County road and water authorities mow embankments, ditch sides and orchard plots that are too steep for a ride-on machine and dangerous for a person on foot. They need a tracked remote-control lawn mower that one operator steers from safe ground. It travels by trailer, passes field gates and works under low branches. It must not rut wet turf. If the cutter's power fails, it must still drive home.

The authorities buy through a shared framework tender, which ranks offers on price and on repair with ordinary tools. The tender ceiling is €4,000, so works cost may reach €2,400.

The maker is a sheet-metal and welding works. It has no press for large pressings, and its welders work by hand.

| Need | Target or limit |
|---|---|
| Volume | 1,200 a year |
| Works cost | €2,400 at most |
| Cutting width | at least 450 mm |
| Cutting height, set from the handset | 30 mm or lower to 130 mm or higher |
| Travel speed | at least 3.5 km/h |
| Slope | 45° across, down and up; stands still without power |
| Track drive power | 2,000 W in total |
| On-board electrics | 24 V, as the fleet's chargers |
| Length × width × height | at most 1,050 × 1,000 × 650 mm |
| Mass | at most 200 kg |
| Mean ground pressure | at most 15 kPa |
| Work away from mains | 4 h a day; refilling in the field allowed |
| Return after cutter power fails | 500 m |
| Control range in the open | at least 100 m |
| Blade safety | ISO 5395; at rest within 5 s of a stop |
| Weather | rain; air up to 40 °C |

---

**What the bank asks**

I size the drive at the 200 kg limit. On 45°, with rolling resistance at 0.15 of the normal load, the pull is 200 × 9.81 × 0.707 × 1.15 = 1,595 N. The worst case for the frame is the whole weight on one track, 1,962 N.

**Where the power comes from**

Four hours at about 2 kW is 8 kWh.

| Choice | Taken | Rejected, and why |
|---|---|---|
| Energy | Petrol engine on the blade, generator and small battery for the tracks | All battery: lead at 43 Wh/kg weighs 186 kg; lithium at about €200/kWh takes €1,600 of the €2,400 |
| Track drive | Two electric gearmotors | Mechanical or hydraulic drive from the engine: dead when the engine is |
| Engine's place | On the moving deck, blade hub on its crankshaft | On the frame: a belt must follow 130 mm of height, and the blade needs its own spindle |
| Sprocket | Raised, 327 mm above the ground | At wheel height: the gearmotors would fill the deck's space |

The 4.5 kW engine turns at 3,000 rpm. The generator takes about 1.8 kW through a belt, which leaves about 2.7 kW for cutting.

**890 mm across**

The 500 mm blade circle has 15 mm to each skirt. The deck is 536 wide and the walls 570 outside. With 10 mm to each 150 mm track, the width is 570 + 20 + 300 = 890 mm. Ground contact is 519 mm long, so 177 kg gives 1,736 / (2 × 150 × 519) = 11 kPa. The engine sits low between the walls, which keeps the height at 562 mm. The electrical box closes the rear between the walls.

**Tracks and their drive**

- **Motor:** each gives 1,000 W at 3,000 rpm, or 3.2 N·m. Through 30:1 at 90% that is 86 N·m, with a 155 N·m peak. The slope asks 1,595 × 0.105 / 2 = 84 N·m. With rolling resistance assumed, 2% in hand proves nothing; if a pull test asks more, 33:1 gearing still gives 3.6 km/h.
- **Speed:** 100 rpm on a 105 mm pitch radius is 1.10 m/s, or 4.0 km/h.
- **Output shaft:** with 1 kN of preload in each run, peak pull loads the sprocket with up to 3.5 kN, 29 mm from the shaft's shoulder. That is 66 MPa of bending in 25 mm, or 109 MPa with the torque, before the keyway. The gearmotor's maker must confirm its fatigue life with the notches.
- **Idler:** in reverse both its runs are tight, 2 × (1,476 + 1,000) = 5 kN. Two 6204 bearings share it. The M12 tension stud is a strut 273 mm long, which buckles at about 12.9 kN.

The wheels have no springs. At 4 km/h that saves cost and keeps the blade height steady.

**Carrying the overhang**

The track's centre lies 85 mm outside the wall, so one loaded track puts 1,962 × 0.085 = 167 N·m into it. Two large gussets take most of this. A 28 mm strip of the 5 mm wall behind one gusset would see 83,400 / 117 = 713 MPa. A 6 mm brace welded inside brings it to 83,400 / 565 = 148 MPa. The weight lies near the rear gusset, which may take it all: with its 40 mm brace that is 166,800 / 807 = 207 MPa, under the 355 of S355. The brace leads the load on to the tie bar and the tray.

**A deck that stays level**

Four equal cranks with 170 mm arms and two tie rods form parallelograms. One crank outline serves all four places. The deck with its engine and chain curtain is estimated at 47 kg, or 78 N·m at worst. The actuators' shortest lever is 53 mm, so they need at most 1,480 N together, and each gives 1,500 N. Their self-locking screws hold the height. A tube joins both sides, so one actuator could carry the deck, but with only 20 N to spare on an estimated mass. Fuel, oil or clinging grass may use that up, so the full deck must be weighed, and stronger actuators chosen if need be.

**Blades that give way**

A rigid bar would pass a stone's blow to the crankshaft. Two blades swing on a disc instead and fold back. At 3,000 rpm about 3.0 kN holds each one out. Tip speed is 314 × 0.25 = 79 m/s, under the 96.5 m/s of ISO 5395. The skirts reach 4 mm below the edge, except at their rounded front ends. The engine's spring brake gives 8 N·m against about 0.07 kg·m², so the blades stop in 0.07 × 314 / 8 = 2.7 s.

The deck's open front admits tall grass, but left bare it would also let stones out, which can hit someone. So would the skirts' front ends. A curtain of 29 chains closes both, on an arc 50 mm outside the blade circle. On level ground the chains end 7 mm below the cutting edge. Nose down at 45° their free 79 mm hangs forward and ends 79 × (1 − cos 45°) − 7 = 16 mm above it. Stones can then fly out downhill beneath the chains, so nobody may stand there. Before release the chains need 79 / cos 45° = 112 mm of free length, hung more than √(112² − 69²) = 88 mm outside the blade circle; the model still has the short ones. Swung back, one reaches √(79² − 69²) = 38 mm at the blades' height, so it cannot get into them. The chains are welded to a plate that five screws hold under the deck, so a worn curtain is changed with a spanner. It weighs 2.0 kg. Without it the deck weighs 45 kg and asks 1,420 N, so above 45 × (1,500 / 1,420 − 1) = 2.5 kg one actuator could no longer carry the deck. The curtain may flatten tall grass before the cut, which a mowing test must show.

**Box, leads and stops**

Two 12 V, 22 Ah lead batteries give 24 V and 528 Wh. Driving 500 m up 25° takes 1,096 N × 500 m = 152 Wh at the 200 kg limit, or about 217 Wh at 70% efficiency. Two fans carry off some 190 W; at 80 m³/h the air warms by 7 to 8 K. The aerial stands outside the steel box.

The generator and ignition leads follow the deck in loops of 350 mm between two holds, whose distance grows to 243 and 295 mm at the lowest cut. The stop button cuts tracks and lift, drops the brakes and earths the ignition, without software.

**Pieces and processes**

With no large press, the body is cut flat, folded or rolled, and welded in jigs. Tabs and pilots place small pieces for the hand welders.

| Pieces | Material | Process |
|---|---|---|
| Walls, braces | S355, 5 and 6 mm | laser |
| Nose, hood, lid, tray, track beams | S235, 1.5 to 4 mm | laser, fold or roll |
| Rear panel | DC01, 2 mm | punched and louvred, one bend |
| Deck, pedestal, skirts, curtain plate | S235, 3 to 5 mm | laser, fold |
| Cranks, tie rods, lugs | S235, 8 mm | laser, then ream or tap |
| Idlers and road wheels; sprockets | cast iron; ductile iron | sand cast with 3° draft, turned |
| Axles, blade hub | C45 | turned |
| Pulleys | 11SMnPb30 | turned |
| Blades | spring steel, 3 mm | laser, crank, grind |

Engine, generator, gearmotors, actuators, tracks, chain, bearings and electrics are bought, except the control board.

**Assembly and service**

The frame is welded and coated. Wheels, gearmotors and linkage follow. The complete deck rises from below and is bolted to the four cranks. With the idler slid back, the sprocket is set between the track's horns and both go onto the shaft together. The belt is changed through a hatch under the deck, once cutter and cover are off. Bolts take spanners, sockets and hex keys; the wheels' circlips need circlip pliers, and pressed bearings and bushes a press.

**Check against the brief**

| Target | Verdict |
|---|---|
| Volume | met in method: no process needs large press tools |
| Works cost | not costed: quotes must be added up before release; served by the petrol engine with small lead batteries, sheet without press tools, and one crank for four places |
| Cutting width | met, 500 mm |
| Cutting height | met, 20 to 149 mm; about 23 to 144 mm between the electronic stops |
| Speed | met, 4.0 km/h |
| 45° across and down | stable by estimate, tipping near 53°; grip, brake hold and engine oil supply to be tested. Grip must equal the ground load (tan 45° = 1), which wet turf rarely gives, so spikes or a winch must be added; each brake must hold 1,387 × 0.105 / 2 = 73 N·m at the sprocket, and the engine's maker must allow 45° |
| 45° up | **missed**: it rears near 30°, so the tilt sensor stops a climb at 25° |
| Drive power, voltage | met, 2 × 1,000 W, 24 V |
| Size | met, 915 × 890 × 562 mm, over the stop button |
| Mass | to be weighed: 177 kg, but the pieces may add up to 185 kg, and longer tracks and beams come on top |
| Ground pressure | met, 11 kPa mean; about 24 kPa under the rear wheels, so rutting of wet turf is to be tested with the longer tracks |
| 4 h work | to be tested, with refuelling |
| 500 m return | to be tested: 217 of 528 Wh by calculation, but lead cells give less at about 70 A; their discharge curve must show enough, or larger ones are needed |
| Control range | to be tested |
| Blade safety | to be tested: 2.7 s by calculation; the chain curtain at the open front and the skirts' front ends needs a thrown-object test, on the level and nose down at 45°, where the chains end 16 mm above the cutting edge until lengthened |
| Weather | to be tested in rain and heat; the box sheds rain but is not sealed, so no pressure washing |

The heavy rear box causes the poor climb, so steep banks are mown across or downward. Before release, the rear wheels must move back for 45° up, to at least tan 50° / tan 30° = 2.06 times their present distance behind the centre of gravity, which keeps 5° in hand as now; that takes longer tracks and beams, and turning will scuff the turf more. The track will also wrap less of the sprocket, so its hold on the teeth must be tested at peak pull. With the wheels' load far behind the last gusset, the beams, gussets and braces must be sized anew, weld fatigue included. The model doesn't have this change yet: it still shows the rear wheels in their present place, with the shorter tracks and beams. The tracks stand 195 mm outside the cut on each side, so a strip stays along walls.

design.py (build123d, millimetres) builds the pieces and their assembly, and ends with product, the parts list, where each made piece names the folder of its shop programs. Its other words: bodies: what moves as one, the first standing still; joins: how the copies of a body hold; joints: a tree, each at 0 in the pose drawn; stops: copies that meet at the end of a range; loops: pins that close a linkage; couples: gears, screws, belts and cables; rolls: how it runs on the floor; cables: drawn only; order: each copy with the way it comes from, and how far; show: about six seconds of the product at work; along: threaded on before the wire is fixed; yearly: how many are made in a year; spec: the ratings, loads, sizes and flows of such a product; drives: what moves each axis; tools: tool points with their payload. Part 1 of 4:

FILE: design.py
"""Tracked, radio-controlled hybrid mower. x runs from the nose to the rear, the left side is -y."""
import math

from build123d import *


SIDES = (-1, 1)  # left, right
UP = (Align.CENTER, Align.CENTER, Align.MIN)
DOWN = (Align.CENTER, Align.CENTER, Align.MAX)
PITCH = {3: 0.5, 4: 0.7, 5: 0.8, 6: 1, 8: 1.25, 10: 1.5, 12: 1.75}  # ISO coarse threads
CLEAR = {4: 4.5, 5: 5.5, 6: 6.6, 8: 9, 10: 11, 12: 13.5}  # ISO 273 clearance holes
CLINCH_HOLE = 6.4  # for M5 self-clinching nuts
BREAK = 0.5  # lead-in chamfer of turned pieces
SLIP = 0.2  # play of a tab or pilot in its laser-cut hole, and of an axle or strut between its two plates

# Side walls
WALL_Y, WALL_T = 285, 5  # outer face
BAY_Y = WALL_Y - WALL_T
BODY_L, BODY_H, WALL_FOOT = 886, 561, 133
CHEEK_X, CHEEK_R, CHEEK_FOOT, CHEEK_CORNER = 669, 102, 466, 20
WALL_STEP = [(52, 393), (52, 400), (0, 387)]
WALL_BELLY = [(0, 237, 25), (72, 201, 100), (110, 158, 0), (128, WALL_FOOT, 0), (604, WALL_FOOT, 0), (604, 167, 0), (674, 253, 15), (BODY_L, 295, 10)]  # x, z, radius
CHEVRONS, CHEVRON_X, CHEVRON_PITCH, CHEVRON_FOOT = 12, 54, 40, 340
CHEVRON_H, CHEVRON_GROWTH, CHEVRON_W, CHEVRON_LEAN = 37, 5.8, 9, 31
LID_SCREW, CHEEK_HOLE, CHEEK_HOLE_D = (586, 478), (718, 539), 5
TIE_BAR, TIE_BAR_D, TIE_BAR_PROUD = (559, 422), 18, 4
BRACE_T, BRACE_W, BRACE_POST, BRACE_FOOT, BRACE_Z, BRACE_KNEE = 6, 28, 40, 190, 245, 330
BRACE_TAIL, BRACE_HOOK = [(620, 252), (680, 271), (780, 290)], 16  # under the gearbox to the tray, and up its front

# Nose, lamps, rails and hood
NOSE_T, NOSE_Z, NOSE_FACE, NOSE_TOP, NOSE_SLOPE = 2, 272, 112, 50, 14
GRILLE_SLOTS, GRILLE_FIRST, GRILLE_PITCH, GRILLE_W = 19, 12.5, 14.4, 6
GRILLE_LOW, GRILLE_HIGH = (29, 15), (82, 106)  # slot ends above the lower edge: middle slot, outer slot
LAMP_Y, LAMP_D, LAMP_LUG, LAMP_AHEAD, LAMP_ABOVE = 190, 70, 16, 36, 33  # lens face from the pivot
BRACKET_T, BRACKET_L, BRACKET_EAR = 1.5, 46, 18
LAMP_SCREW, LAMP_PIVOT, LAMP_PIVOT_H = 11, 41, 9.5  # along the nose's top, and above it
RAIL_D, RAIL_WALL, RAIL_R, RAIL_SLOPE = 20, 2, 40, 8.5
RAIL_FOOT, RAIL_POST, RAIL_RUN = 14.5, 20, 606  # foot along the nose's top; the two straights
RAIL_Y = BAY_Y - RAIL_D / 2
RAIL_DRAIN = 10  # rain that enters a rail's open end leaves through the nose, under its foot
CROSSBAR_AT, CROSSBAR_END, RAIL_PLAY = 11, 5, 0.1  # along the rail's slope; the notched end stops short of the rail's axis
HOOD_T, HOOD_AT, HOOD_L, HOOD_SEAT = 2, 27, 310, 4
HOOD_VALLEY, HOOD_FLAT, HOOD_HUMP, HOOD_EDGE = (1.5, 500), 120, (14, 490), 9  # the flats reach past the middle slots
HOOD_SLOTS, HOOD_FIRST, HOOD_PITCH, HOOD_SLOT_W = 12, 24, 23.5, 8
HOOD_MID, HOOD_INNER, HOOD_OUTER = (50, 130), (151, 185), (238, 248)  # slot ends from the middle: first, last

# Rear box
LID_T, LID_START, LID_RISE, LID_LEG, LID_R, LID_FLAT = 1.5, (568.6, 468.4), 68, 31, 99, 203.5
LID_DRIP = 12  # a lip that hangs over the rear panel
LID_ROWS, LID_FIRST, LID_ROW_PITCH, LID_SLOT_PITCH, LID_SLOT = 6, 12, 24, 72, (36, 9)
LID_NOTCH, LID_NOTCH_Y, LID_SHORT_Y = (70, 126), 258, 236  # room for the rails
LID_TAB, LID_TAB_L = (2, 29), 20
LID_EAR_Y = BAY_Y - 0.5  # outer face of each ear: it passes the coated wall, and its screw draws it home
LID_SCREW_X, LID_SCREW_Y = 862, (-200, 0, 200)
TRAY_T, TRAY_X, TRAY_Z, TRAY_LIP = 3, 715, 300, 26
LEDGE_T, LEDGE_W, SEAL_T, SEAL_GAP = 3, 12, 4, 2.7  # the lid squeezes the foam by a third
FLOOR_Z = TRAY_Z + TRAY_T
BIG_GLAND, SMALL_GLAND, GLAND_PLAY = (20, 24, 28, 13), (12, 15, 22, 7), 0.4  # thread, across flats, height, bore
MOTOR_GLAND, LIFT_GLAND, LAMP_GLAND, FAN_GLAND, GENERATOR_GLAND, IGNITION_GLAND = (18, 422), (250, 530), (222, 530), (0, 530), (752, 12), (790, 0)  # y, z and x, y
DRAIN_AT, DRAIN = (813, 148), (60, 4)
FAN_AT, FAN, FAN_T, FAN_HOLES, FAN_HOLE, FAN_FLANGE, FAN_BORE, FAN_HUB, FAN_STRUT = (110, 495), 92, 25, 82.5, 4.3, 4, 88.2, 37, 3  # y, z
FAN_SLOTS, FAN_SLOT_W, FAN_SLOT_PITCH, FAN_SCREW = 7, 9, 12.5, 5.5
LOUVRE, LOUVRES, LOUVRE_PITCH, LOUVRE_Z = (100, 14, 9), (4, 4), (20, 120), 375  # length, width, height; rows, columns
PANEL_T, PANEL_X, PANEL_FLANGE, PANEL_HALF = 2, 876, 22, BAY_Y - 1
FLANGE_HALF = PANEL_HALF - LEDGE_W  # the seal passes the flange, and drips off outside the panel
STRIP_T, STRIP_W, SEAM = 5, 24, 0.5  # the strips close the corners from the tray to the ledge
PANEL_SCREW_Y, PANEL_SCREW_Z = BAY_Y - STRIP_W / 2, (345, 440, 535)
PANEL_HOLE, RESET_AT, STOP_AT, KEY_AT, METER_AT, CHARGE_AT = 22.3, (-35, 505), (20, 505), (90, 505), (150, 505), (210, 505)  # y, z
AERIAL_AT, AERIAL_HOLE, RECEIVER_AT, RECEIVER_HOLES = (215, 440), 6.5, (110, 440), 62
BOARD, BOARD_AT, BOARD_HOLES, STANDOFF_L, STANDOFF_D = (170, 100, 1.6), (-150, 478), (160, 90), 10, 4.2
BOARD_PLUGS = {"left lift": (64, 38), "left lamp": (48, 38), "right lamp": (32, 38), "right lift": (16, 38), "supply": (-20, 38), "meter": (-42, 38), "stop": (-62, 38),
               "contactor": (62, -38), "left driver": (-22, -38), "right driver": (-44, -38), "reset": (-74, -28), "receiver": (-74, -12), "ignition": (-74, 6),
               "left fan": (-74, 21), "right fan": (-74, 32)}
BATTERY, BATTERY_AT, BATTERY_POST = (77, 181, 167), (766, 124), (-26, 76)  # 12 V 22 Ah block
BAR, BAR_WALL, BAR_BOLT_Y, BAR_END, BAR_ROD = 20, 2, 224, 12, 210
FRAME_T, FRAME_RIM, FRAME_PLAY = 4, 5, 0.4
DRIVER, DRIVER_AT, DRIVER_HOLES = (48, 150, 74), (840, 148), 166
REGULATOR, REGULATOR_AT, REGULATOR_HOLES = (88, 52, 74), (840, 0), 104
CONTACTOR, CONTACTOR_AT, CONTACTOR_HOLES = (56, 39, 66), (825, -258), 68
FUSE, FUSE_AT, FUSE_HOLES = (88, 40, 26), (-248, 425), 102  # y, z on the bulkhead
SHUNT_AT, BUS_AT, BUS_HOLES = (758, 258), (828, 258), 52

# Running gear
TRACK_Y, TRACK_W, TRACK_LINKS, TRACK_T, TRACK_CORD, LUG_H = 370, 150, 32, 13, 9.5, 14
LUG = [(13, 3), (24, -1), (43, 8), (44, 17), (53, 17), (54, 8), (69, 1), (69, -8), (60, -8), (49, -2), (32, -9), (31, -18), (22, -18), (21, -9), (13, -6)]  # across, along
LUG_FOOTPRINT = [(12, 12), (24, 9), (38, 15), (40, 24), (57, 24), (59, 15), (74.5, 10), (74.5, -16), (60, -16), (49, -11), (37, -16), (35, -25), (18, -25), (16, -17), (12, -15)]
GUIDE_H, GUIDE_GAP, POCKET = 29, 26, (34, 24, 10.5)
IDLER, IDLER_R = (128, 119), 92
ROAD_WHEELS, ROAD_R = [(400, 107), (647, 107)], 80
WHEEL_W, WHEEL_RIM, WHEEL_WEB, HUB_R, HUB_L, DRAFT = 24, 8, 12, 32, 46, 3
BEARING, BEARING_RACE = (20, 47, 14), 28.6  # 6204-2RS
SEAT_D, SEAT_Z, SHOULDER_D, JOURNAL_D = 46.98, -19, 41, 19.98
SPACER = (20.2, 26, 8)
CLIP_Z = SEAT_Z + 2 * BEARING[2] + SPACER[2]
BORE_GROOVE, AXLE_GROOVE = (49.5, 1.85), (19, 1.3)  # DIN 472 and DIN 471
COLLAR, AXLE_TAP, AXLE_DRILL, AXLE_FLATS = (25, 5), 20, 25, (17, 10)
BEAM_T, BEAM_W, BEAM_TOP, BEAM_FOOT, BEAM_ENDS, BEAM_TIPS = 4, 120, 158, 64, (117, 628), (77, 668)
BEAM_SLOT, BEAM_SPARE, WINDOW_W, WINDOWS = (108, 251), (616, 109), 32, [(100, 269), (332, 468), (579, 650)]
BEAM_INSIDE = BEAM_W - 2 * BEAM_T
AXLE_L = BEAM_INSIDE - SLIP
BEAM_GAP, BEAM_SPACER_X, BEAM_SPACER_WALL = TRACK_Y - BEAM_W / 2 - WALL_Y, (130, 602), 2
GUSSET_T, GUSSET_X, GUSSET, SMALL_GUSSET_X, SMALL_GUSSET, GUSSET_TOE = 4, (312, 478), (112, 76), 598, (64, 33), 4
FORK_T, FORK_R, FORK_H, FORK_END, FORK_REACH = 6, 8, 42, 15, 96
FORK_W = BEAM_INSIDE - 1  # it slides between the coated flanges, until the idler's bolts draw them in
STUD_OFF, STUD_UP, STUD_HOLE, STUD_NUT, TENSION_STUD_L, STUD_TAIL = 31, 7, 13, 6, 330, 9  # inboard of the wheels, and over the middle axle
ANCHOR_T, ANCHOR_X, ANCHOR_FOOT, SPANNER_SLOT = 8, 520, 100, (15, 88)  # where the track runs high enough for a spanner to swing
STOP_BOLT_X = 278
SPROCKET, SPROCKET_TURN, TEETH, ROOT_R, TIP_R, TOOTH_ROOT, TOOTH_TIP = (641, 327), 45, 11, 95.5, 105.5, 30, 18
SPROCKET_W, SPROCKET_WEB, SPROCKET_RIM_R, SPROCKET_BOSS_R, SPROCKET_HUB, SPOKE_W = 21, 13, 80, 33, (24, 29), 26
SPROCKET_WINDOW, SHAFT_D, KEY_W, KEY_H, KEY_SEAT, KEYWAY_TO = (38, 73, 11), 25, 8, 7, 4, 15.8  # key to DIN 6885
GEARBOX_BOLTS = [(-31, 111), (57, 111), (-16, -42), (44, -28)]  # from the output
GEARBOX_NOSE, GEARBOX_L, MOTOR_OFF, MOTOR_D, MOTOR_L, MOTOR_LEAD = 58, 66, (13, 61), 104, 138, 34

# Lift
LIFT, CRANK_X, ARM_L, ARM_POSE = (74, 307), 395, 170, 23  # rear crank
CRANK_T, CRANK_Y, CRANK_ANGLE, PUSH_R, TIE_R, EYE_R, CRANK_BOSS_R = 8, 248, 127, 63, 40, 15, 22
TUBE_D, TUBE_WALL, TUBE_HALF, ROD_D, ROD_HALF, ROD_TAP = 25, 4, 277, 15.94, BAY_Y - SLIP / 2, (16, 22)
STUD_L, STUD_PROUD = 35, 17
SHAFT_BUSH, CRANK_BUSH = (16, 20, 16, 24, 2), (12, 18, 12, 24, 3)  # bore, outside, length, flange, to ISO 2795
FLOAT = 1  # end play of each link on its pin, either way
LINK_SLEEVE = (8.2, 11.9, CRANK_BUSH[2] + 2 * FLOAT, 0.3)  # bore, outside, length, lead-in; its bolt clamps it, and the bush turns on it
CRANK_PIN_L, EYE_PIN_L, CRANK_HUB_L, BOSS_TAP, BOSS_DRILL = 30, 20, 23, 18.25, 20.5
PILOT_D = 12  # each boss stands in a hole of the wall, and is plug welded flush
TIE_W, TIE_EYE = 14, 10
ROD_NOTCH_R, ROD_NOTCH_AT, ROD_NOTCH_WAIST = 10, 54, 11  # radius, place along the crank's short arm, its floor from the arm's middle; the shoulder of the actuator's rod swings into it at the highest cut
LUG_Y = CRANK_Y + CRANK_T + CRANK_BUSH[4] + FLOAT
HUB_Y = CRANK_Y + CRANK_T - CRANK_HUB_L
CRANK_BOSS_Y = HUB_Y + (CRANK_HUB_L + CRANK_PIN_L) / 2
ACTUATOR, ACTUATOR_IN, STROKE, ACTUATOR_EYE, ACTUATOR_OFF = (320, 377), 216.5, 60, 20, 38
EYE_W, EYE_HOLE, ACTUATOR_BOSS_D, PAD_T, PAD_W, PAD_H = EYE_PIN_L - 2 * FLOAT, 12.2, 20, 8, 28, 96
ACTUATOR_Y = CRANK_Y - EYE_PIN_L / 2

# Deck and blade
CUT_Z, CUT_D = 108, 500
DECK_T, DECK_Z, DECK_HALF, DECK_FRONT, DECK_BULGE, DECK_REAR = 4, 192, 268, 140, 15, 736
DECK_TOP = DECK_Z + DECK_T
GUARD_FOOT = CUT_Z - 4  # skirts and tail reach below the cutting edge; ISO 5395 asks 3
SKIRT_T, LIP_T, LIP_H, LUG_FOOT, LUG_TAB = 3, 3, 21, 56, 30
PEDESTAL_T, PEDESTAL_TOP, PEDESTAL_HALF, PEDESTAL_X, END_T = 5, 240, 120, (275, 700), 3
BLADE_X, ENGINE_CIRCLE, ENGINE_HOLE, GENERATOR_HOLE, SQUARE_SLOT, ACCESS_D = 395, 203, 136, 28, 8.5, 26
HATCH_X, HATCH_W, HATCH_R = (319, 680), 152, 20  # the belt goes on through it
COVER_T, COVER_X, COVER_W, COVER_SCREW_X, COVER_SCREW_Y, HUB_HOLE = 2, (272, 690), 216, (295, 485, 675), 96, 48
BELT_SPAN, BELT_SLIDE, PULLEY_D, SMALL_PULLEY_D, PULLEY_W, PULLEY_DROP = 210, 48, 125, 75, 22, 9  # half of the slide fits the belt, and half takes it up
BELT_W, BELT_H, BELT_OVER, GROOVE_DEEP = 8.5, 8, 2, 11  # section XPZ; the width is at the datum line
GROOVE_ANGLE = {PULLEY_D: 38, SMALL_PULLEY_D: 34}  # ISO 4183
GENERATOR_X, GENERATOR_BOLTS, GENERATOR_FOOT, GENERATOR_SHAFT, SMALL_KEY, SMALL_KEYWAY_TO = BLADE_X + BELT_SPAN, (76, 124), 14, 17, 5, 10.8
CRANKSHAFT_L, BLADE_T, BLADE_W, BEVEL, BEVEL_L = 85, 3, 50, 25, 75
BLADE_PIVOT, BLADE_ROOT, BLADE_BEND = 105, 55, (12, 15)  # cranked down, so that the edge runs below every bolt head
PIVOT_SHOULDER, PIVOT_HEAD, PIVOT_THREAD, PIVOT_HOLE, PIVOT_PLAY = (18, BLADE_T + 0.4), (32, 5), 22, 12.5, 0.3
CARRIER_D, CARRIER_T, CARRIER_Z = 250, 5, 118
CARRIER_CIRCLE, SPIGOT_D, SPIGOT_L, BLADE_WASHER, RECESS = 64, 42, 4, (32, 8), (33, 10)  # the crankshaft's bolt is sunk in the hub
BLADE_HUB_D, BLADE_FLANGE = 44, (80, 10)
BLADE_Z = CARRIER_Z - (PIVOT_SHOULDER[1] + BLADE_T) / 2  # underside of the root
PULLEY_Z = PEDESTAL_TOP - PULLEY_DROP - PULLEY_W
BLADE_HUB_L = PULLEY_Z - CARRIER_Z - CARRIER_T

# Chain curtain, on an arc about the crankshaft
CURTAIN_T, CURTAIN_RING, CURTAIN_HALF, CURTAIN_END = 3, (250, 306), 260, 255  # the plate stays clear of the skirts' welds
CURTAIN_SCREW_R, CURTAIN_SCREW_TURNS = 262, (-54, -27, 0, 27, 54)
CHAIN, CHAIN_LINKS, CHAINS, CHAIN_R, CHAIN_TURN = (5, 18.5, 17), 5, 29, 300, 56  # wire, pitch, width; a chain that swings back stays outside the blade circle

# Service loops of the two leads from the deck to the box
GENERATOR_LEAD, IGNITION_LEAD = 12, 7  # diameters
GENERATOR_LOOP, IGNITION_LOOP = (680, 205, 250), (720, -215, 250)  # the far end of each U, which lies free between the deck and the gearmotors
HANGER_T, HANGER_W, HANGER_L, HANGER_DROP, HANGER_Y = 5, 20, 52, 30, 60  # the drop is from the tray to the clip's screw
HANGER_TAB, HANGER_PLAY = (12, 2.5), 0.4  # the tab ends inside the floor, under a battery
DECK_CLIP, DECK_CLIP_TURN, DECK_CLIP_RUN = (605, -95), 45, 25  # its screw in the pedestal; it aims the lead outward and back, from a bend so far before it
P_CLIP_W, P_CLIP_WIDE, P_CLIP_T, P_CLIP_LINER, P_CLIP_LIP, P_CLIP_BEND, P_CLIP_GAP, P_CLIP_HOLE = 12, 14.4, 0.8, 1.5, 0.8, 1.5, 0.2, 5.3
P_CLIP = {GENERATOR_LEAD: (13.5, 5.93, 289), IGNITION_LEAD: (12, 4.36, 278)}  # from the lead to the screw; the liner's straight, and its wrap
P_CLIP_AXIS = {d: d / 2 + P_CLIP_LINER + P_CLIP_T for d in P_CLIP}  # of the lead, above the clip's seat
P_CLIP_LEGS, CLIP_SPACER, CLIP_SCREW_L = 2 * P_CLIP_T + P_CLIP_GAP, (5.3, 10, 10), 20  # the spacer lifts the screw's head clear of the clip's bow, and lengthens its grip


def polar(r, angle, centre=(0, 0)):
    return centre[0] + r * math.cos(math.radians(angle)), centre[1] + r * math.sin(math.radians(angle))


def tan(angle):
    return math.tan(math.radians(angle))


def graded(ends, k, count):
    """The k-th of count even steps from one end to the other."""
    return ends[0] + (ends[1] - ends[0]) * k / (count - 1)


def at(origin, z=(0, 0, 1), x=None):
    """A place with its z axis, and its x axis where that matters."""
    return Plane(origin, x_dir=x or ((0, 0, 1) if abs(z[0]) > 0.9 else (1, 0, 0)), z_dir=z).location


def across(spot, y, way, turn=0):
    """A place at spot (x, z) whose z axis points along y, turned up from +x."""
    c, s = polar(1, turn)
    return at((spot[0], y, spot[1]), (0, way, 0), (c, 0, s))


def plate(spot, y, turn=0):
    """The place of a flat piece that stands upright with its right face at y."""
    return across(spot, y, -1, turn)


def half_section(points):
    """The face of (radius, z) points that is revolved about z."""
    with BuildSketch(Plane.XZ) as face:
        with BuildLine():
            Polyline(*points, close=True)
        make_face()
    return face.sketch


def rounded(corners):
    """A polygon of (x, y, radius) corners."""
    with BuildSketch() as face:
        with BuildLine():
            Polyline(*[c[:2] for c in corners], close=True)
        make_face()
        for x, y, r in corners:
            if r:
                fillet(face.vertices().sort_by_distance((x, y, 0))[0], r)
    return face.sketch


def wrap(circles):
    """For each (centre, radius) in anticlockwise order: the angles at which a band meets and leaves it."""
    leaves = []
    for (a, ra), (b, rb) in zip(circles, circles[1:] + circles[:1]):
        leaves.append(math.degrees(math.atan2(b[1] - a[1], b[0] - a[0]) - math.acos((ra - rb) / math.dist(a, b))))
    return [(on, on + (off - on) % 360) for on, off in zip(leaves[-1:] + leaves, leaves)]


def hull(circles, grow=0):
    """The face inside a band round circles."""
    spans = [(c, r + grow, on, off) for (c, r), (on, off) in zip(circles, wrap(circles))]
    with BuildSketch() as face:
        with BuildLine():
            for (c, r, on, off), (c2, r2, on2, _) in zip(spans, spans[1:] + spans[:1]):
                ThreePointArc(polar(r, on, c), polar(r, (on + off) / 2, c), polar(r, off, c))
                Line(polar(r, off, c), polar(r2, on2, c2))
        make_face()
    return face.sketch


class Fold:
    """The section of a bent sheet: flat lengths and (angle, inner radius) bends in turn. It starts along +x on z = 0; a positive angle folds up."""

    def __init__(self, t, *legs):
        self.t, self.legs, self.starts = t, legs, [((0, 0), 0)]
        for k in range(len(legs)):
            self.starts.append(self.spot(k, self.length(k)))

    def radius(self, k):
        angle, r = self.legs[k]
        return r + self.t if angle > 0 else -r

    def length(self, k):
        """Along the underside."""
        return math.radians(self.legs[k][0]) * self.radius(k) if isinstance(self.legs[k], tuple) else self.legs[k]

    def spot(self, k, along, up=0):
        point, heading = self.starts[k]
        if isinstance(self.legs[k], tuple):
            centre = polar(self.radius(k), heading + 90, point)
            heading += math.degrees(along / self.radius(k))
            point = polar(self.radius(k), heading - 90, centre)
        else:
            point = polar(along, heading, point)
        return polar(up, heading + 90, point), heading

    def on(self, k, along=0, y=0, up=0):
        """A place on leg k: x along the sheet, y across it, z through it."""
        (x, z), heading = self.spot(k, along, up)
        return Location((x, y, z), (0, -heading, 0))

    def section(self, y):
        """The face that is extruded toward +y."""
        with BuildSketch() as face:
            with BuildLine():
                for k, leg in enumerate(self.legs):
                    for up in (0, self.t):
                        a, mid, b = (self.spot(k, f * self.length(k), up)[0] for f in (0, 0.5, 1))
                        ThreePointArc(a, mid, b) if isinstance(leg, tuple) else Line(a, b)
                for k, along in ((0, 0), (len(self.legs) - 1, self.length(-1))):
                    Line(self.spot(k, along)[0], self.spot(k, along, self.t)[0])
            make_face()
        return Plane.XZ.offset(-y) * face.sketch


def holes(d, *spots):
    with BuildSketch() as face:
        with Locations(*spots):
            Circle(d / 2)
    return face.sketch


def slots(width, *spans):
    """Round-ended slots, each from tip to tip."""
    with BuildSketch() as face:
        for a, b in spans:
            with Locations(((a[0] + b[0]) / 2, (a[1] + b[1]) / 2)):
                SlotOverall(math.dist(a, b), width, rotation=math.degrees(math.atan2(b[1] - a[1], b[0] - a[0])))
    return face.sketch


ALONG_Y, THROUGH = (0, 1, 0), (0, 0, 1)

# Sections of the bent pieces, and where they lie
NOSE = Fold(NOSE_T, NOSE_FACE, (90 - NOSE_SLOPE, NOSE_T), NOSE_TOP)
NOSE_PLACE = at((0, 0, NOSE_Z), (1, 0, 0))
BRACKET = Fold(BRACKET_T, LAMP_PIVOT_H + 3, (90, BRACKET_T), LAMP_LUG - 2 * BRACKET_T, (90, BRACKET_T), LAMP_PIVOT_H + 3)
HOOD = Fold(HOOD_T, HOOD_EDGE, (-HOOD_HUMP[0], HOOD_HUMP[1]), HOOD_FLAT, (2 * HOOD_VALLEY[0], HOOD_VALLEY[1]), HOOD_FLAT, (-HOOD_HUMP[0], HOOD_HUMP[1]), HOOD_EDGE)
LID = Fold(LID_T, LID_LEG, (LID_RISE, LID_R - LID_T), LID_FLAT, (90, LID_T), LID_DRIP)
LID_PLACE = at((LID_START[0], 0, LID_START[1]), (polar(1, LID_RISE - 90)[0], 0, polar(1, LID_RISE - 90)[1]), (polar(1, LID_RISE)[0], 0, polar(1, LID_RISE)[1]))
LID_HALF = LID_EAR_Y - 2 * LID_T
LID_EAR = Fold(LID_T, (90, LID_T), LID_TAB_L)
LID_FLAT_X, _, LID_TOP = (LID_PLACE * LID.on(2)).position
LID_SCREW_ALONG, _, LID_SCREW_IN = (LID_PLACE.inverse() * Location((LID_SCREW[0], 0, LID_SCREW[1]))).position
BULKHEAD_TOP = LID_TOP - LID_T - SEAL_GAP - LEDGE_T
TRAY = Fold(TRAY_T, BULKHEAD_TOP - TRAY_Z - 2 * TRAY_T, (90, TRAY_T), PANEL_X - PANEL_T - TRAY_X - 4 * TRAY_T, (90, TRAY_T), TRAY_LIP)
PANEL = Fold(PANEL_T, LID_TOP - LID_T - TRAY_Z - 2 * PANEL_T, (90, PANEL_T), PANEL_FLANGE)
BEAM_FLANGE = BEAM_TOP - BEAM_FOOT - 2 * BEAM_T
BEAM = Fold(BEAM_T, BEAM_FLANGE, (90, BEAM_T), BEAM_W - 4 * BEAM_T, (90, BEAM_T), BEAM_FLANGE)
FORK_LEG = FORK_END + FORK_REACH - FORK_R
FORK = Fold(FORK_T, FORK_LEG, (90, FORK_R), FORK_W - 2 * (FORK_T + FORK_R), (90, FORK_R), FORK_LEG)
BEAM_ROOF = BEAM_TOP - BEAM_T
DECK_X = DECK_FRONT - DECK_BULGE
DECK = Fold(DECK_T, DECK_REAR - DECK_X - 2 * DECK_T, (-90, DECK_T), DECK_Z - DECK_T - GUARD_FOOT)
LIP_R = (DECK_HALF**2 + DECK_BULGE**2) / (2 * DECK_BULGE)
LIP_ANGLE = math.degrees(math.asin(DECK_HALF / LIP_R))
LIP = Fold(LIP_T, (2 * LIP_ANGLE, LIP_R))
PEDESTAL_LEG = PEDESTAL_TOP - DECK_TOP - 2 * PEDESTAL_T
PEDESTAL = Fold(PEDESTAL_T, PEDESTAL_LEG, (90, PEDESTAL_T), 2 * PEDESTAL_HALF - 4 * PEDESTAL_T, (90, PEDESTAL_T), PEDESTAL_LEG)
BLADE_RAMP = (BLADE_Z - CUT_Z - (2 * BLADE_BEND[1] + BLADE_T) * (1 - polar(1, BLADE_BEND[0])[0])) / polar(1, BLADE_BEND[0])[1]
BLADE = Fold(BLADE_T, BLADE_ROOT, (-BLADE_BEND[0], BLADE_BEND[1]), BLADE_RAMP, BLADE_BEND, CUT_D / 2 - BLADE_PIVOT)
BLADE_EYE = (BLADE_W / 2, 0)
BLADE_TIP = BLADE_EYE[0] + CUT_D / 2 - BLADE_PIVOT


def on_nose(along, y=0, above=0):
    """A place on the nose's top: x up its slope, z out of it."""
    return NOSE_PLACE * NOSE.on(2, along, -y, -above) * Rotation(180, 0, 0)


RAIL_TURN = 90 + NOSE_SLOPE - RAIL_SLOPE
RAIL_BEND = polar(RAIL_R, 180 - RAIL_TURN, (RAIL_R, RAIL_POST))


def on_rail(along, y=0, above=0):
    """A place on the rails' sloping straight: x along it."""
    return on_nose(RAIL_FOOT, y) * Location((RAIL_BEND[0], 0, RAIL_BEND[1]), (0, RAIL_TURN - 90, 0)) * Location((along, 0, above))


CRANK = (CRANK_X, LIFT[1])
PUSH_PIN = polar(PUSH_R, CRANK_ANGLE - ARM_POSE, LIFT)
TIE_PINS = [polar(TIE_R, CRANK_ANGLE - ARM_POSE, p) for p in (LIFT, CRANK)]
DECK_PINS = [polar(ARM_L, -ARM_POSE, p) for p in (LIFT, CRANK)]
ACTUATOR_OUT = math.dist(ACTUATOR, PUSH_PIN) - ACTUATOR_IN
ACTUATOR_WAY = (Vector(PUSH_PIN[0], 0, PUSH_PIN[1]) - Vector(ACTUATOR[0], 0, ACTUATOR[1])).normalized()
ENGINE_ANGLES = (60, 180, 300)
ENGINE_BOLTS = [polar(ENGINE_CIRCLE / 2, a) for a in ENGINE_ANGLES]
GENERATOR_FEET = [(i * GENERATOR_BOLTS[0] / 2, j * GENERATOR_BOLTS[1] / 2) for i in SIDES for j in SIDES]
CARRIER_BOLTS = [polar(CARRIER_CIRCLE / 2, a) for a in (45, 135, 225, 315)]
BOARD_POSTS = [(i * BOARD_HOLES[0] / 2, j * BOARD_HOLES[1] / 2) for i in (-1, 0, 1) for j in SIDES]
POSTS = [*[(BOARD_AT[0] + y, BOARD_AT[1] + z) for y, z in BOARD_POSTS], *[(RECEIVER_AT[0] + s * RECEIVER_HOLES / 2, RECEIVER_AT[1]) for s in SIDES]]
FLOOR_SCREWS = [  # x, y
    *[(DRIVER_AT[0], s * DRIVER_AT[1] + k * DRIVER_HOLES / 2) for s in SIDES for k in SIDES],
    *[(REGULATOR_AT[0], REGULATOR_AT[1] + k * REGULATOR_HOLES / 2) for k in SIDES],
    *[(x + k * span / 2, y) for (x, y), span in ((CONTACTOR_AT, CONTACTOR_HOLES), (SHUNT_AT, BUS_HOLES), (BUS_AT, BUS_HOLES)) for k in SIDES]]
FUSE_SCREWS = [(FUSE_AT[0], FUSE_AT[1] + k * FUSE_HOLES / 2) for k in SIDES]  # y, z
FAN_SCREWS = [(s * FAN_AT[0] + i * FAN_HOLES / 2, FAN_AT[1] + j * FAN_HOLES / 2) for s in SIDES for i in SIDES for j in SIDES]
PANEL_DEVICES = (STOP_AT, KEY_AT, METER_AT, CHARGE_AT, RESET_AT)
COVER_SCREWS = [(x, s * COVER_SCREW_Y) for x in COVER_SCREW_X for s in SIDES]
CURTAIN_SCREWS = [polar(CURTAIN_SCREW_R, 180 + a, (BLADE_X, 0)) for a in CURTAIN_SCREW_TURNS]
CHAIN_TURNS = [180 + graded((-CHAIN_TURN, CHAIN_TURN), k, CHAINS) for k in range(CHAINS)]
HANGERS = [(GENERATOR_GLAND[0] - P_CLIP_AXIS[GENERATOR_LEAD], HANGER_Y), (IGNITION_GLAND[0] - P_CLIP_AXIS[IGNITION_LEAD], -HANGER_Y)]  # x, y of the rear faces: each clip is in line with its gland


# Chassis


def wall_outline():
    foot = (CHEEK_X - math.sqrt(CHEEK_R**2 - (CHEEK_FOOT - BODY_H + CHEEK_R) ** 2), CHEEK_FOOT)
    with BuildSketch() as wall:
        add(rounded([*WALL_BELLY, (BODY_L, BODY_H, CHEEK_CORNER), (CHEEK_X, BODY_H, 0), (*foot, 0), *[(*p, 0) for p in WALL_STEP]]))
        with BuildLine():
            RadiusArc(foot, (CHEEK_X, BODY_H), CHEEK_R)
            Line((CHEEK_X, BODY_H), foot)
        make_face()
        for k in range(CHEVRONS):
            half = (CHEVRON_H + k * CHEVRON_GROWTH) / 2
            tip = polar(half / polar(1, CHEVRON_LEAN)[0], 90 - CHEVRON_LEAN)
            heel = polar(CHEVRON_W, -CHEVRON_LEAN, tip)
            with Locations((CHEVRON_X + k * CHEVRON_PITCH, CHEVRON_FOOT + half)):
                Polygon((0, 0), (tip[0], -tip[1]), (heel[0], -heel[1]), (CHEVRON_W / polar(1, CHEVRON_LEAN)[0], 0), heel, tip, align=None, mode=Mode.SUBTRACT)
        bolts = [(SPROCKET[0] + x, SPROCKET[1] + z) for x, z in GEARBOX_BOLTS]
        for d, spots in ((CLEAR[10], [LIFT]), (CLEAR[5], [LID_SCREW]), (CHEEK_HOLE_D, [CHEEK_HOLE]), (TIE_BAR_D + 0.4, [TIE_BAR]), (GEARBOX_NOSE + 0.4, [SPROCKET]), (CLEAR[8], bolts),
                         (PILOT_D + SLIP, [CRANK, ACTUATOR])):
            add(holes(d, *spots), mode=Mode.SUBTRACT)
    return wall.sketch


def make_side_wall():
    with BuildPart() as wall:
        extrude(wall_outline(), WALL_T, dir=THROUGH)
    return wall.part


def make_wall_brace():
    """It lies inside the wall, behind both gussets, and leads the track's overhang into the tie bar and the tray."""
    front, rear = [[(x, BRACE_FOOT), (x, BRACE_Z)] for x in GUSSET_X]
    hook = [(TRAY_X - BRACE_HOOK / 2, z) for z in (TRAY_Z - BRACE_HOOK, BRACE_KNEE)]
    with BuildPart() as brace:
        with BuildSketch():
            for width, path in ((BRACE_W, [*front, rear[1], *BRACE_TAIL]), (BRACE_POST, [*rear, (TIE_BAR[0], BRACE_KNEE), TIE_BAR]), (BRACE_HOOK, hook)):
                for a, b in zip(path, path[1:]):
                    add(hull([(a, width / 2), (b, width / 2)]))
            with Locations((TRAY_X, TRAY_Z)):
                Rectangle(BODY_L, BODY_H, align=(Align.MIN, Align.MIN), mode=Mode.SUBTRACT)
            add(holes(TIE_BAR_D + 0.4, TIE_BAR), mode=Mode.SUBTRACT)
        extrude(amount=BRACE_T, dir=THROUGH)
    return brace.part


def grille():
    ends = [(graded(GRILLE_LOW, k, GRILLE_SLOTS), graded(GRILLE_HIGH, k, GRILLE_SLOTS), GRILLE_FIRST + k * GRILLE_PITCH) for k in range(GRILLE_SLOTS)]
    return slots(GRILLE_W, *[((low, s * y), (high, s * y)) for low, high, y in ends for s in SIDES])


def lamp_holes():
    return holes(CLEAR[5], *[(x, s * LAMP_Y) for x in (LAMP_SCREW, LAMP_PIVOT) for s in SIDES])


def rail_drains():
    return holes(RAIL_DRAIN, *[(RAIL_FOOT, s * RAIL_Y) for s in SIDES])


def make_nose():
    with BuildPart() as nose:
        extrude(NOSE.section(-BAY_Y), 2 * BAY_Y, dir=ALONG_Y)
        extrude(grille(), NOSE_T, mode=Mode.SUBTRACT)
        extrude(NOSE.on(2) * lamp_holes(), NOSE_T, mode=Mode.SUBTRACT)
        extrude(NOSE.on(2) * rail_drains(), NOSE_T, mode=Mode.SUBTRACT)
    return nose.part


def make_rail():
    with BuildPart() as rail:
        with BuildLine(Plane.XZ) as path:
            Line((0, 0), (0, RAIL_POST))
            RadiusArc((0, RAIL_POST), RAIL_BEND, RAIL_R)
            Line(RAIL_BEND, polar(RAIL_RUN, 90 - RAIL_TURN, RAIL_BEND))
        with BuildSketch():
            Circle(RAIL_D / 2)
            Circle(RAIL_D / 2 - RAIL_WALL, mode=Mode.SUBTRACT)
        sweep(path=path.wire())
    return rail.part


def make_crossbar():
    with BuildPart() as bar:
        with BuildSketch(Plane.YZ):
            Circle(RAIL_D / 2)
            Circle(RAIL_D / 2 - RAIL_WALL, mode=Mode.SUBTRACT)
        extrude(amount=RAIL_Y - CROSSBAR_END, both=True)
        with GridLocations(2 * RAIL_Y, 0, 2, 1):
            Cylinder(RAIL_D / 2 + RAIL_PLAY, 2 * RAIL_D, mode=Mode.SUBTRACT)  # notches for the rails
    return bar.part


def hood_slots():
    """Seen from above: x from the middle across the hood, y along it."""
    spans = []
    for k in range(HOOD_SLOTS):
        y, (mid, inner, outer) = HOOD_FIRST + k * HOOD_PITCH, (graded(e, k, HOOD_SLOTS) for e in (HOOD_MID, HOOD_INNER, HOOD_OUTER))
        spans += [((a, y), (b, y)) for a, b in ((-outer, -inner), (-mid, mid), (inner, outer))]
    return spans


HOOD_MIDDLE = HOOD.on(3, HOOD.length(3) / 2)


def make_hood():
    with BuildPart() as hood:
        extrude(HOOD.section(0), HOOD_L, dir=ALONG_Y)
        extrude(HOOD_MIDDLE * slots(HOOD_SLOT_W, *hood_slots()), 30, both=True, mode=Mode.SUBTRACT)
    return hood.part


def make_tie_bar():
    with BuildPart() as bar:
        Cylinder(TIE_BAR_D / 2, 2 * (WALL_Y + TIE_BAR_PROUD))
    return bar.part


def tray_holes():
    """On the bulkhead and on the floor."""
    standing, level = lambda y, z: (BULKHEAD_TOP - z, y), lambda x, y: (x - TRAY_X - 2 * TRAY_T, y)
    with BuildSketch() as bulkhead:
        for size, (y, z) in ((BIG_GLAND, MOTOR_GLAND), (SMALL_GLAND, LIFT_GLAND), (SMALL_GLAND, LAMP_GLAND)):
            add(holes(size[0] + GLAND_PLAY, *[standing(s * y, z) for s in SIDES]))
        add(holes(SMALL_GLAND[0] + GLAND_PLAY, standing(*FAN_GLAND)))
        add(holes(CLINCH_HOLE, *[standing(*p) for p in FUSE_SCREWS]))
        add(holes(FAN_SCREW + 0.5, *[standing(*p) for p in FAN_SCREWS]))
        for k in range(FAN_SLOTS):  # a grille before each fan
            aside = (k - FAN_SLOTS // 2) * FAN_SLOT_PITCH
            half = math.sqrt((FAN_BORE / 2) ** 2 - aside**2)
            add(slots(FAN_SLOT_W, *[[standing(s * FAN_AT[0] + aside, FAN_AT[1] + e * half) for e in SIDES] for s in SIDES]))
    with BuildSketch() as floor:
        add(holes(CLEAR[6], *[level(BATTERY_AT[0], s * BAR_BOLT_Y) for s in SIDES]))
        add(holes(BIG_GLAND[0] + GLAND_PLAY, level(*GENERATOR_GLAND), level(*IGNITION_GLAND)))
        add(holes(CLINCH_HOLE, *[level(*p) for p in FLOOR_SCREWS]))
        add(slots(DRAIN[1], *[[level(DRAIN_AT[0], s * DRAIN_AT[1] + e * DRAIN[0] / 2) for e in SIDES] for s in SIDES]))
        with Locations(*[level(x - HANGER_T / 2, y) for x, y in HANGERS]):  # slots that place the cable hangers
            Rectangle(HANGER_T + HANGER_PLAY, HANGER_TAB[0] + HANGER_PLAY)
    return bulkhead.sketch, floor.sketch


def make_tray():
    bulkhead, floor = tray_holes()
    with BuildPart() as tray:
        extrude(TRAY.section(-BAY_Y), 2 * BAY_Y, dir=ALONG_Y)
        extrude(bulkhead, TRAY_T, mode=Mode.SUBTRACT)
        extrude(TRAY.on(2) * floor, TRAY_T, mode=Mode.SUBTRACT)
    return tray.part


def hanger_outline():
    """The clip's screw is at the origin, and x points up."""
    half, foot = HANGER_W / 2, HANGER_DROP - HANGER_L
    with BuildSketch() as hanger:
        add(rounded([(foot, -half, 4), (HANGER_DROP, -half, 0), (HANGER_DROP, half, 0), (foot, half, 4)]))
        with Locations((HANGER_DROP, 0)):
            RectangleRounded(2 * HANGER_TAB[1], HANGER_TAB[0], 1)
    return hanger.sketch


def make_cable_hanger():
    """It is welded under the tray, and carries the clip at the fixed end of a service loop."""
    with BuildPart() as hanger:
        extrude(hanger_outline(), HANGER_T, dir=THROUGH)
        extrude(holes(5, (0, 0)), HANGER_T, mode=Mode.SUBTRACT)  # M5
    return hanger.part


def ledge(t):
    """A U that runs from the bulkhead along both walls and over the rear panel's corners."""
    length = PANEL_X - SEAM - TRAY_X - TRAY_T
    with BuildPart() as part:
        with BuildSketch():
            with Locations((-LEDGE_W, 0)):
                Rectangle(length + LEDGE_W, 2 * BAY_Y, align=(Align.MIN, Align.CENTER))
            RectangleRounded(2 * length, 2 * (BAY_Y - LEDGE_W), 3, align=(Align.MIN, Align.CENTER), mode=Mode.SUBTRACT)
        extrude(amount=t)
    return part.part


def make_seal_ledge():
    return ledge(LEDGE_T)


STRIP_HOLES = [(0, z - PANEL_SCREW_Z[1]) for z in PANEL_SCREW_Z]


def strip_outline():
    with BuildSketch() as strip:
        foot = TRAY_Z + 2 * TRAY_T + TRAY_LIP + SEAM
        with Locations((0, foot - PANEL_SCREW_Z[1])):
            Rectangle(STRIP_W, BULKHEAD_TOP - SEAM - foot, align=(Align.CENTER, Align.MIN))
    return strip.sketch


def make_panel_strip():
    with BuildPart() as strip:
        extrude(strip_outline(), STRIP_T)
        extrude(holes(5, *STRIP_HOLES), STRIP_T, mode=Mode.SUBTRACT)  # M5
    return strip.part


PANEL_HOLES = {d: [(z - TRAY_Z, y) for y, z in spots] for d, spots in {
    CLEAR[5]: [(s * PANEL_SCREW_Y, z) for s in SIDES for z in PANEL_SCREW_Z],
    PANEL_HOLE: PANEL_DEVICES,  # IEC 60947 22 mm devices
    AERIAL_HOLE: [AERIAL_AT],  # SMA bulkhead
    STANDOFF_D: POSTS}.items()}
FLANGE_HOLES = [(PANEL_X - 2 * PANEL_T - LID_SCREW_X, y) for y in LID_SCREW_Y]
PANEL_CORNER = BULKHEAD_TOP - SEAM - TRAY_Z


def louvre_hood():
    """It stands out from z = 0 toward -z, and is open toward -x, which is downward."""
    length, width, height = LOUVRE
    with BuildPart() as hood:
        with BuildSketch(Plane.XZ):
            Polygon((-width / 2, 0), (-width / 2, -height), (width / 2, 0), align=None)
        extrude(amount=length / 2, both=True)
        with BuildSketch(Plane.YZ):
            Polygon((-length / 2, 0), (height - length / 2, -height), (length / 2 - height, -height), (length / 2, 0), align=None)
        extrude(amount=width, both=True, mode=Mode.INTERSECT)
    return hood.part


def make_rear_panel():
    hood = louvre_hood()
    with BuildPart() as panel:
        extrude(PANEL.section(-FLANGE_HALF), 2 * FLANGE_HALF, dir=ALONG_Y)
        Box(PANEL_CORNER, 2 * PANEL_HALF, PANEL_T, align=(Align.MIN, Align.CENTER, Align.MIN))
        for d, spots in PANEL_HOLES.items():
            extrude(holes(d, *spots), PANEL_T, mode=Mode.SUBTRACT)
        extrude(PANEL.on(2) * holes(CLINCH_HOLE, *FLANGE_HOLES), PANEL_T, mode=Mode.SUBTRACT)
        for z, mode in ((0, Mode.ADD), (PANEL_T, Mode.SUBTRACT)):  # the cooling air comes in behind the drivers
            with Locations((LOUVRE_Z - TRAY_Z, 0, z)):
                with GridLocations(*LOUVRE_PITCH, *LOUVRES):
                    add(hood, mode=mode)
    return panel.part


def lid_rows():
    """Each row's distance from the front edge, and its slots."""
    for k in range(LID_ROWS):
        along = LID_FIRST + k * LID_ROW_PITCH
        middles = [(j - 3.5) * LID_SLOT_PITCH for j in range(8)] if k % 2 else [(j - 3) * LID_SLOT_PITCH for j in range(7)]
        if LID_NOTCH[0] < along < LID_NOTCH[1] + LID_SLOT[1]:
            middles = [max(-LID_SHORT_Y, min(y, LID_SHORT_Y)) for y in middles]
        yield along, slots(LID_SLOT[1], *[((0, y - LID_SLOT[0] / 2), (0, y + LID_SLOT[0] / 2)) for y in middles])


def lid_screw_holes():
    return holes(CLEAR[5], *[(LID_SCREW_X - LID_FLAT_X, y) for y in LID_SCREW_Y])


def make_lid():
    with BuildPart() as lid:
        extrude(LID.section(-LID_HALF), 2 * LID_HALF, dir=ALONG_Y)
        for along, row in lid_rows():
            place = LID.on(0, along) if along < LID_LEG else LID.on(1, along - LID_LEG)
            extrude(place * row, 2 * LID_T, both=True, mode=Mode.SUBTRACT)
        extrude(LID.on(2) * lid_screw_holes(), LID_T, mode=Mode.SUBTRACT)
        for s in SIDES:
            with BuildSketch(Plane.XZ.offset(-s * LID_NOTCH_Y)):
                ends = [LID.spot(1, along - LID_LEG, -LID_R / 4)[0] for along in LID_NOTCH]
                Polygon((LID_LEG, LID_R), *ends, align=None)
            extrude(amount=RAIL_D + 2, dir=(0, s, 0), mode=Mode.SUBTRACT)
            root = Location((LID_TAB[s > 0], s * LID_HALF, 0), (0, 0, s * 90))
            extrude(root * LID_EAR.section(0), LID_TAB[1] - LID_TAB[0], dir=(-s, 0, 0))
            with Locations(at((LID_SCREW_ALONG, s * LID_EAR_Y, LID_SCREW_IN), ALONG_Y)):
                Cylinder(CLINCH_HOLE / 2, 4 * LID_T, mode=Mode.SUBTRACT)
    return lid.part


def bracket_outlines():
    """An ear with its tip at x = 0, and the foot; y runs along the nose's top."""
    leg, foot = BRACKET.legs[0], BRACKET.legs[2]
    a, b = LAMP_PIVOT - BRACKET_EAR / 2, LAMP_PIVOT + BRACKET_EAR / 2
    with BuildSketch() as ear:
        add(rounded([(0, a, 5), (leg, a, 0), (leg, b, 0), (0, b, 5)]))
        add(holes(CLEAR[5], (leg + 2 * BRACKET_T - LAMP_PIVOT_H, LAMP_PIVOT)), mode=Mode.SUBTRACT)
    with BuildSketch() as base:
        add(rounded([(0, b - BRACKET_L - 2, 4), (foot, b - BRACKET_L - 2, 4), (foot, b, 0), (0, b, 0)]))
        add(holes(CLEAR[5], (foot / 2, LAMP_SCREW)), mode=Mode.SUBTRACT)
        add(holes(5, (foot / 2, LAMP_PIVOT)), mode=Mode.SUBTRACT)  # for a self-clinching M5 stud
    return ear.sketch, base.sketch


def both_legs(fold, outline):
    """An outline on the first leg of a U, and its mirror image on the last."""
    return outline, fold.on(4, fold.legs[4]) * outline.mirror(Plane.YZ)


def bends_of(fold, y0, y1):
    """The bare bends of a U, from y0 to y1."""
    return [Solid.extrude((fold.on(k) * Fold(fold.t, fold.legs[k]).section(y0)).face(), (0, y1 - y0, 0)) for k in (1, 3)]


def make_lamp_bracket():
    ear, foot = bracket_outlines()
    with BuildPart() as bracket:
        extrude(BRACKET.on(2) * foot, BRACKET_T, dir=(-1, 0, 0))
        add(bends_of(BRACKET, LAMP_PIVOT - BRACKET_EAR / 2, LAMP_PIVOT + BRACKET_EAR / 2))
        for face, way in zip(both_legs(BRACKET, ear), (1, -1)):
            extrude(face, BRACKET_T, dir=(0, 0, way))
    return bracket.part


def make_battery_bar():
    with BuildPart() as bar:
        with BuildSketch(Plane.XZ):
            RectangleRounded(BAR, BAR, 1.5 * BAR_WALL)
            RectangleRounded(BAR - 2 * BAR_WALL, BAR - 2 * BAR_WALL, 0.5 * BAR_WALL, mode=Mode.SUBTRACT)
        extrude(amount=BAR_BOLT_Y + BAR_END, both=True)
        with GridLocations(0, 2 * BAR_BOLT_Y, 1, 2):
            Cylinder(CLEAR[6] / 2, BAR, mode=Mode.SUBTRACT)
    return bar.part


def battery_frame_outline():
    pocket = [size + 2 * FRAME_PLAY for size in BATTERY[:2]]
    with BuildSketch() as frame:
        RectangleRounded(pocket[0] + 2 * FRAME_RIM, 2 * (BAR_BOLT_Y + BAR_END), FRAME_RIM)
        with GridLocations(0, 2 * BATTERY_AT[1], 1, 2):
            RectangleRounded(*pocket, 3, mode=Mode.SUBTRACT)
        RectangleRounded(pocket[0], 2 * (BATTERY_AT[1] - FRAME_RIM) - pocket[1], 3, mode=Mode.SUBTRACT)  # round the glands
        add(holes(CLEAR[6], *[(0, s * BAR_BOLT_Y) for s in SIDES]), mode=Mode.SUBTRACT)
    return frame.sketch

def make_battery_frame():
    with BuildPart() as frame:
        extrude(battery_frame_outline(), FRAME_T)
    return frame.part


# Running gear


def beam_outlines():
    """A flange (x up from its lower edge, y along the machine) and the top."""
    spot = lambda x, z: (z - BEAM_FOOT, x)
    with BuildSketch() as flange:
        add(slots(BEAM_FLANGE, [(BEAM_FLANGE / 2, x) for x in BEAM_TIPS]))
        with Locations((BEAM_FLANGE * 0.75, sum(BEAM_ENDS) / 2)):
            Rectangle(BEAM_FLANGE / 2, BEAM_ENDS[1] - BEAM_ENDS[0])
        add(slots(CLEAR[8], [spot(x, IDLER[1]) for x in BEAM_SLOT]), mode=Mode.SUBTRACT)
        add(holes(CLEAR[8], *[spot(*p) for p in (*ROAD_WHEELS, BEAM_SPARE)]), mode=Mode.SUBTRACT)
    middle = BEAM.legs[2] / 2
    with BuildSketch() as top:
        with Locations((middle, sum(BEAM_ENDS) / 2)):
            Rectangle(2 * middle, BEAM_ENDS[1] - BEAM_ENDS[0])
        for a, b in WINDOWS:
            with Locations((middle, (a + b) / 2)):
                RectangleRounded(WINDOW_W, b - a, 3, mode=Mode.SUBTRACT)
        add(holes(CLEAR[8], (middle, STOP_BOLT_X)), mode=Mode.SUBTRACT)
        with Locations((middle, ANCHOR_X - 1 - SPANNER_SLOT[0] / 2)):  # over the tension nut
            RectangleRounded(SPANNER_SLOT[1], SPANNER_SLOT[0], 3, mode=Mode.SUBTRACT)
    return flange.sketch, top.sketch


def make_track_beam():
    flange, top = beam_outlines()
    with BuildPart() as beam:
        extrude(BEAM.on(2) * top, BEAM_T, dir=(-1, 0, 0))
        add(bends_of(BEAM, *BEAM_ENDS))
        for face, way in zip(both_legs(BEAM, flange), (1, -1)):
            extrude(face, BEAM_T, dir=(0, 0, way))
    return beam.part


def make_beam_spacer():
    with BuildPart() as spacer:
        with BuildSketch(Plane.YZ):
            RectangleRounded(BEAM_GAP, BEAM_GAP, 1.5 * BEAM_SPACER_WALL)
            RectangleRounded(BEAM_GAP - 2 * BEAM_SPACER_WALL, BEAM_GAP - 2 * BEAM_SPACER_WALL, 0.5 * BEAM_SPACER_WALL, mode=Mode.SUBTRACT)
        extrude(amount=BEAM_SPACER_X[1] - BEAM_SPACER_X[0])
    return spacer.part


def gusset_outline(reach, height):
    return rounded([(0, 0, 0), (reach, 0, 0), (reach, GUSSET_TOE, 0), (GUSSET_TOE, height, 0), (0, height, 0)])


def make_gusset():
    with BuildPart() as gusset:
        extrude(gusset_outline(*GUSSET), GUSSET_T)
    return gusset.part


def make_small_gusset():
    with BuildPart() as gusset:
        extrude(gusset_outline(*SMALL_GUSSET), GUSSET_T)
    return gusset.part


def wheel_face(r):
    """One side of a wheel as cast, from the hub's end out to the rim: (radius, z)."""
    lean, web, rim = tan(DRAFT), WHEEL_WEB / 2, WHEEL_W / 2
    return [(HUB_R, HUB_L / 2), (HUB_R + lean * (HUB_L / 2 - web), web), (r - WHEEL_RIM - lean * (rim - web), web), (r - WHEEL_RIM, rim)]


def wheel_bore():
    """From the open end to the shoulder's end."""
    seat, end = SEAT_D / 2, HUB_L / 2
    return [(seat + 1, end), (seat, end - 1), (seat, SEAT_Z), (SHOULDER_D / 2, SEAT_Z), (SHOULDER_D / 2, -end)]


def wheel_body(r, tread, bore):
    face = wheel_face(r)
    with BuildPart() as wheel:
        revolve(half_section([*bore, *[(x, -z) for x, z in face], *tread, *face[::-1]]), Axis.Z)
        fillet(wheel.edges().filter_by(GeomType.CIRCLE).filter_by(lambda e: abs(abs(e.arc_center.Z) - WHEEL_WEB / 2) < 0.01), 4)
    return wheel.part


def wheel_tread(r):
    return [(r - 1.5, -WHEEL_W / 2), (r, 1.5 - WHEEL_W / 2), (r, WHEEL_W / 2 - 1.5), (r - 1.5, WHEEL_W / 2)]


def wheel(r):
    with BuildPart() as part:
        add(wheel_body(r, wheel_tread(r), wheel_bore()))
        with Locations((0, 0, CLIP_Z)):
            Cylinder(BORE_GROOVE[0] / 2, BORE_GROOVE[1], align=UP, mode=Mode.SUBTRACT)
    return part.part


def make_idler():
    return wheel(IDLER_R)


def make_road_wheel():
    return wheel(ROAD_R)


def axle(length):
    end = length / 2
    with BuildPart() as part:
        Cylinder(JOURNAL_D / 2, length)
        chamfer(part.edges().filter_by(GeomType.CIRCLE), 1)
        with Locations((0, 0, SEAT_Z)):
            Cylinder(COLLAR[0] / 2, COLLAR[1], align=DOWN)
        with BuildSketch(Plane.XY.offset(CLIP_Z)):
            Circle(COLLAR[0] / 2)
            Circle(AXLE_GROOVE[0] / 2, mode=Mode.SUBTRACT)
        extrude(amount=AXLE_GROOVE[1], mode=Mode.SUBTRACT)
        with Locations(*[(0, s * (AXLE_FLATS[0] + JOURNAL_D) / 2, -end) for s in SIDES]):  # a spanner holds it while its bolts are turned
            Box(JOURNAL_D, JOURNAL_D, AXLE_FLATS[1], align=UP, mode=Mode.SUBTRACT)
        for s in SIDES:  # M8, over its tap drill
            drill = (8 - PITCH[8]) / 2 + 0.025
            revolve(half_section([(r, s * (end - deep)) for r, deep in ((0, 0), (4, 0), (4, AXLE_TAP), (drill, AXLE_TAP), (drill, AXLE_DRILL), (0, AXLE_DRILL + drill * tan(20)))]), Axis.Z, mode=Mode.SUBTRACT)
    return part.part


def make_axle():
    return axle(AXLE_L)


def make_idler_axle():
    return axle(FORK_W - 2 * FORK_T)


def sleeve(bore, outside, length, lead=BREAK):
    with BuildPart() as part:
        Cylinder(outside / 2, length, align=UP)
        Cylinder(bore / 2, length, align=UP, mode=Mode.SUBTRACT)
        if lead:
            chamfer(part.edges().filter_by(GeomType.CIRCLE).filter_by(lambda e: e.radius > outside / 2 - 0.01), lead)
    return part.part


def make_bearing_spacer():
    return sleeve(*SPACER)


def fork_leg():
    """It widens from the axle's eye to the bend."""
    eye, flare = (FORK_END, 0), FORK_LEG - 3 * FORK_T
    with BuildSketch() as leg:
        with BuildLine():
            Polyline(polar(FORK_END, 100, eye), (flare, FORK_H / 2), (FORK_LEG, FORK_H / 2), (FORK_LEG, -FORK_H / 2), (flare, -FORK_H / 2), polar(FORK_END, -100, eye))
            ThreePointArc(polar(FORK_END, -100, eye), (0, 0), polar(FORK_END, 100, eye))
        make_face()
        add(holes(CLEAR[8], eye), mode=Mode.SUBTRACT)
    return leg.sketch


FORK_STUDS = [FORK.on(2, FORK.legs[2] / 2 + s * STUD_OFF, -STUD_UP) for s in SIDES]  # one for each side of the machine


def make_fork():
    with BuildPart() as fork:
        extrude(FORK.on(1) * Fold(FORK_T, *FORK.legs[1:4]).section(-FORK_H / 2), FORK_H, dir=ALONG_Y)
        for face, way in zip(both_legs(FORK, fork_leg()), (1, -1)):
            extrude(face, FORK_T, dir=(0, 0, way))
        with Locations(*FORK_STUDS):
            Cylinder(STUD_HOLE / 2, FORK_T, align=UP, mode=Mode.SUBTRACT)
    return fork.part


def make_anchor():
    """The tension nut bears on it; it is welded to the beam's top and both flanges. The origin is level with the idler's axle."""
    half, top, foot, corner = BEAM_INSIDE / 2 - 0.5, BEAM_ROOF - IDLER[1], ANCHOR_FOOT - IDLER[1], BEAM_T + 1
    with BuildPart() as anchor:
        with BuildSketch():
            Polygon((-half, foot), (half, foot), (half, top - corner), (half - corner, top), (corner - half, top), (-half, top - corner), align=None)
            add(holes(CLEAR[12], (STUD_OFF, STUD_UP)), mode=Mode.SUBTRACT)
        extrude(amount=ANCHOR_T)
    return anchor.part


def sprocket_casting(stock=0):
    """Parted on z = 0; the hub is long on the inner side, and has stock on both ends."""
    lean, side, web = tan(DRAFT), SPROCKET_W / 2, SPROCKET_WEB / 2
    hub, hub_l = SPROCKET_HUB
    root = ROOT_R - 0.1
    with BuildPart() as sprocket:
        revolve(half_section([(0, side + stock), (SPROCKET_BOSS_R - 1, side + stock), (SPROCKET_BOSS_R + 1, web), (SPROCKET_RIM_R - 3, web), (SPROCKET_RIM_R, side), (root - lean * side, side), (root, 0),
                              (root - lean * side, -side), (SPROCKET_RIM_R, -side), (SPROCKET_RIM_R - 3, -web), (hub + 1, -web), (hub, -hub_l - stock), (0, -hub_l - stock)]), Axis.Z)
        fillet(sprocket.edges().filter_by(GeomType.CIRCLE).filter_by(lambda e: abs(abs(e.arc_center.Z) - web) < 0.01), 3)
        with BuildSketch() as tooth:
            add(rounded([(root - 5, -TOOTH_ROOT / 2 - 1, 0), (TIP_R - 0.2, -TOOTH_TIP / 2, 4), (TIP_R - 0.2, TOOTH_TIP / 2, 4), (root - 5, TOOTH_ROOT / 2 + 1, 0)]))
        teeth = [extrude(tooth.sketch, side, dir=(0, 0, s), taper=DRAFT, mode=Mode.PRIVATE) for s in (1,)]
        teeth.append(teeth[0].mirror(Plane.XY))
        with PolarLocations(0, TEETH):
            add(teeth)
    inner, outer, corner = SPROCKET_WINDOW
    with BuildSketch() as windows:
        Circle(outer)
        Circle(inner, mode=Mode.SUBTRACT)
        Rectangle(2 * ROOT_R, SPOKE_W, mode=Mode.SUBTRACT)
        Rectangle(SPOKE_W, 2 * ROOT_R, mode=Mode.SUBTRACT)
        fillet(windows.vertices(), corner)
    with BuildPart() as casting:
        add(sprocket.part)
        for face in windows.faces():
            half = extrude(face, side, dir=THROUGH, taper=-DRAFT, mode=Mode.PRIVATE)
            add([half, half.mirror(Plane.XY)], mode=Mode.SUBTRACT)
    return casting.part
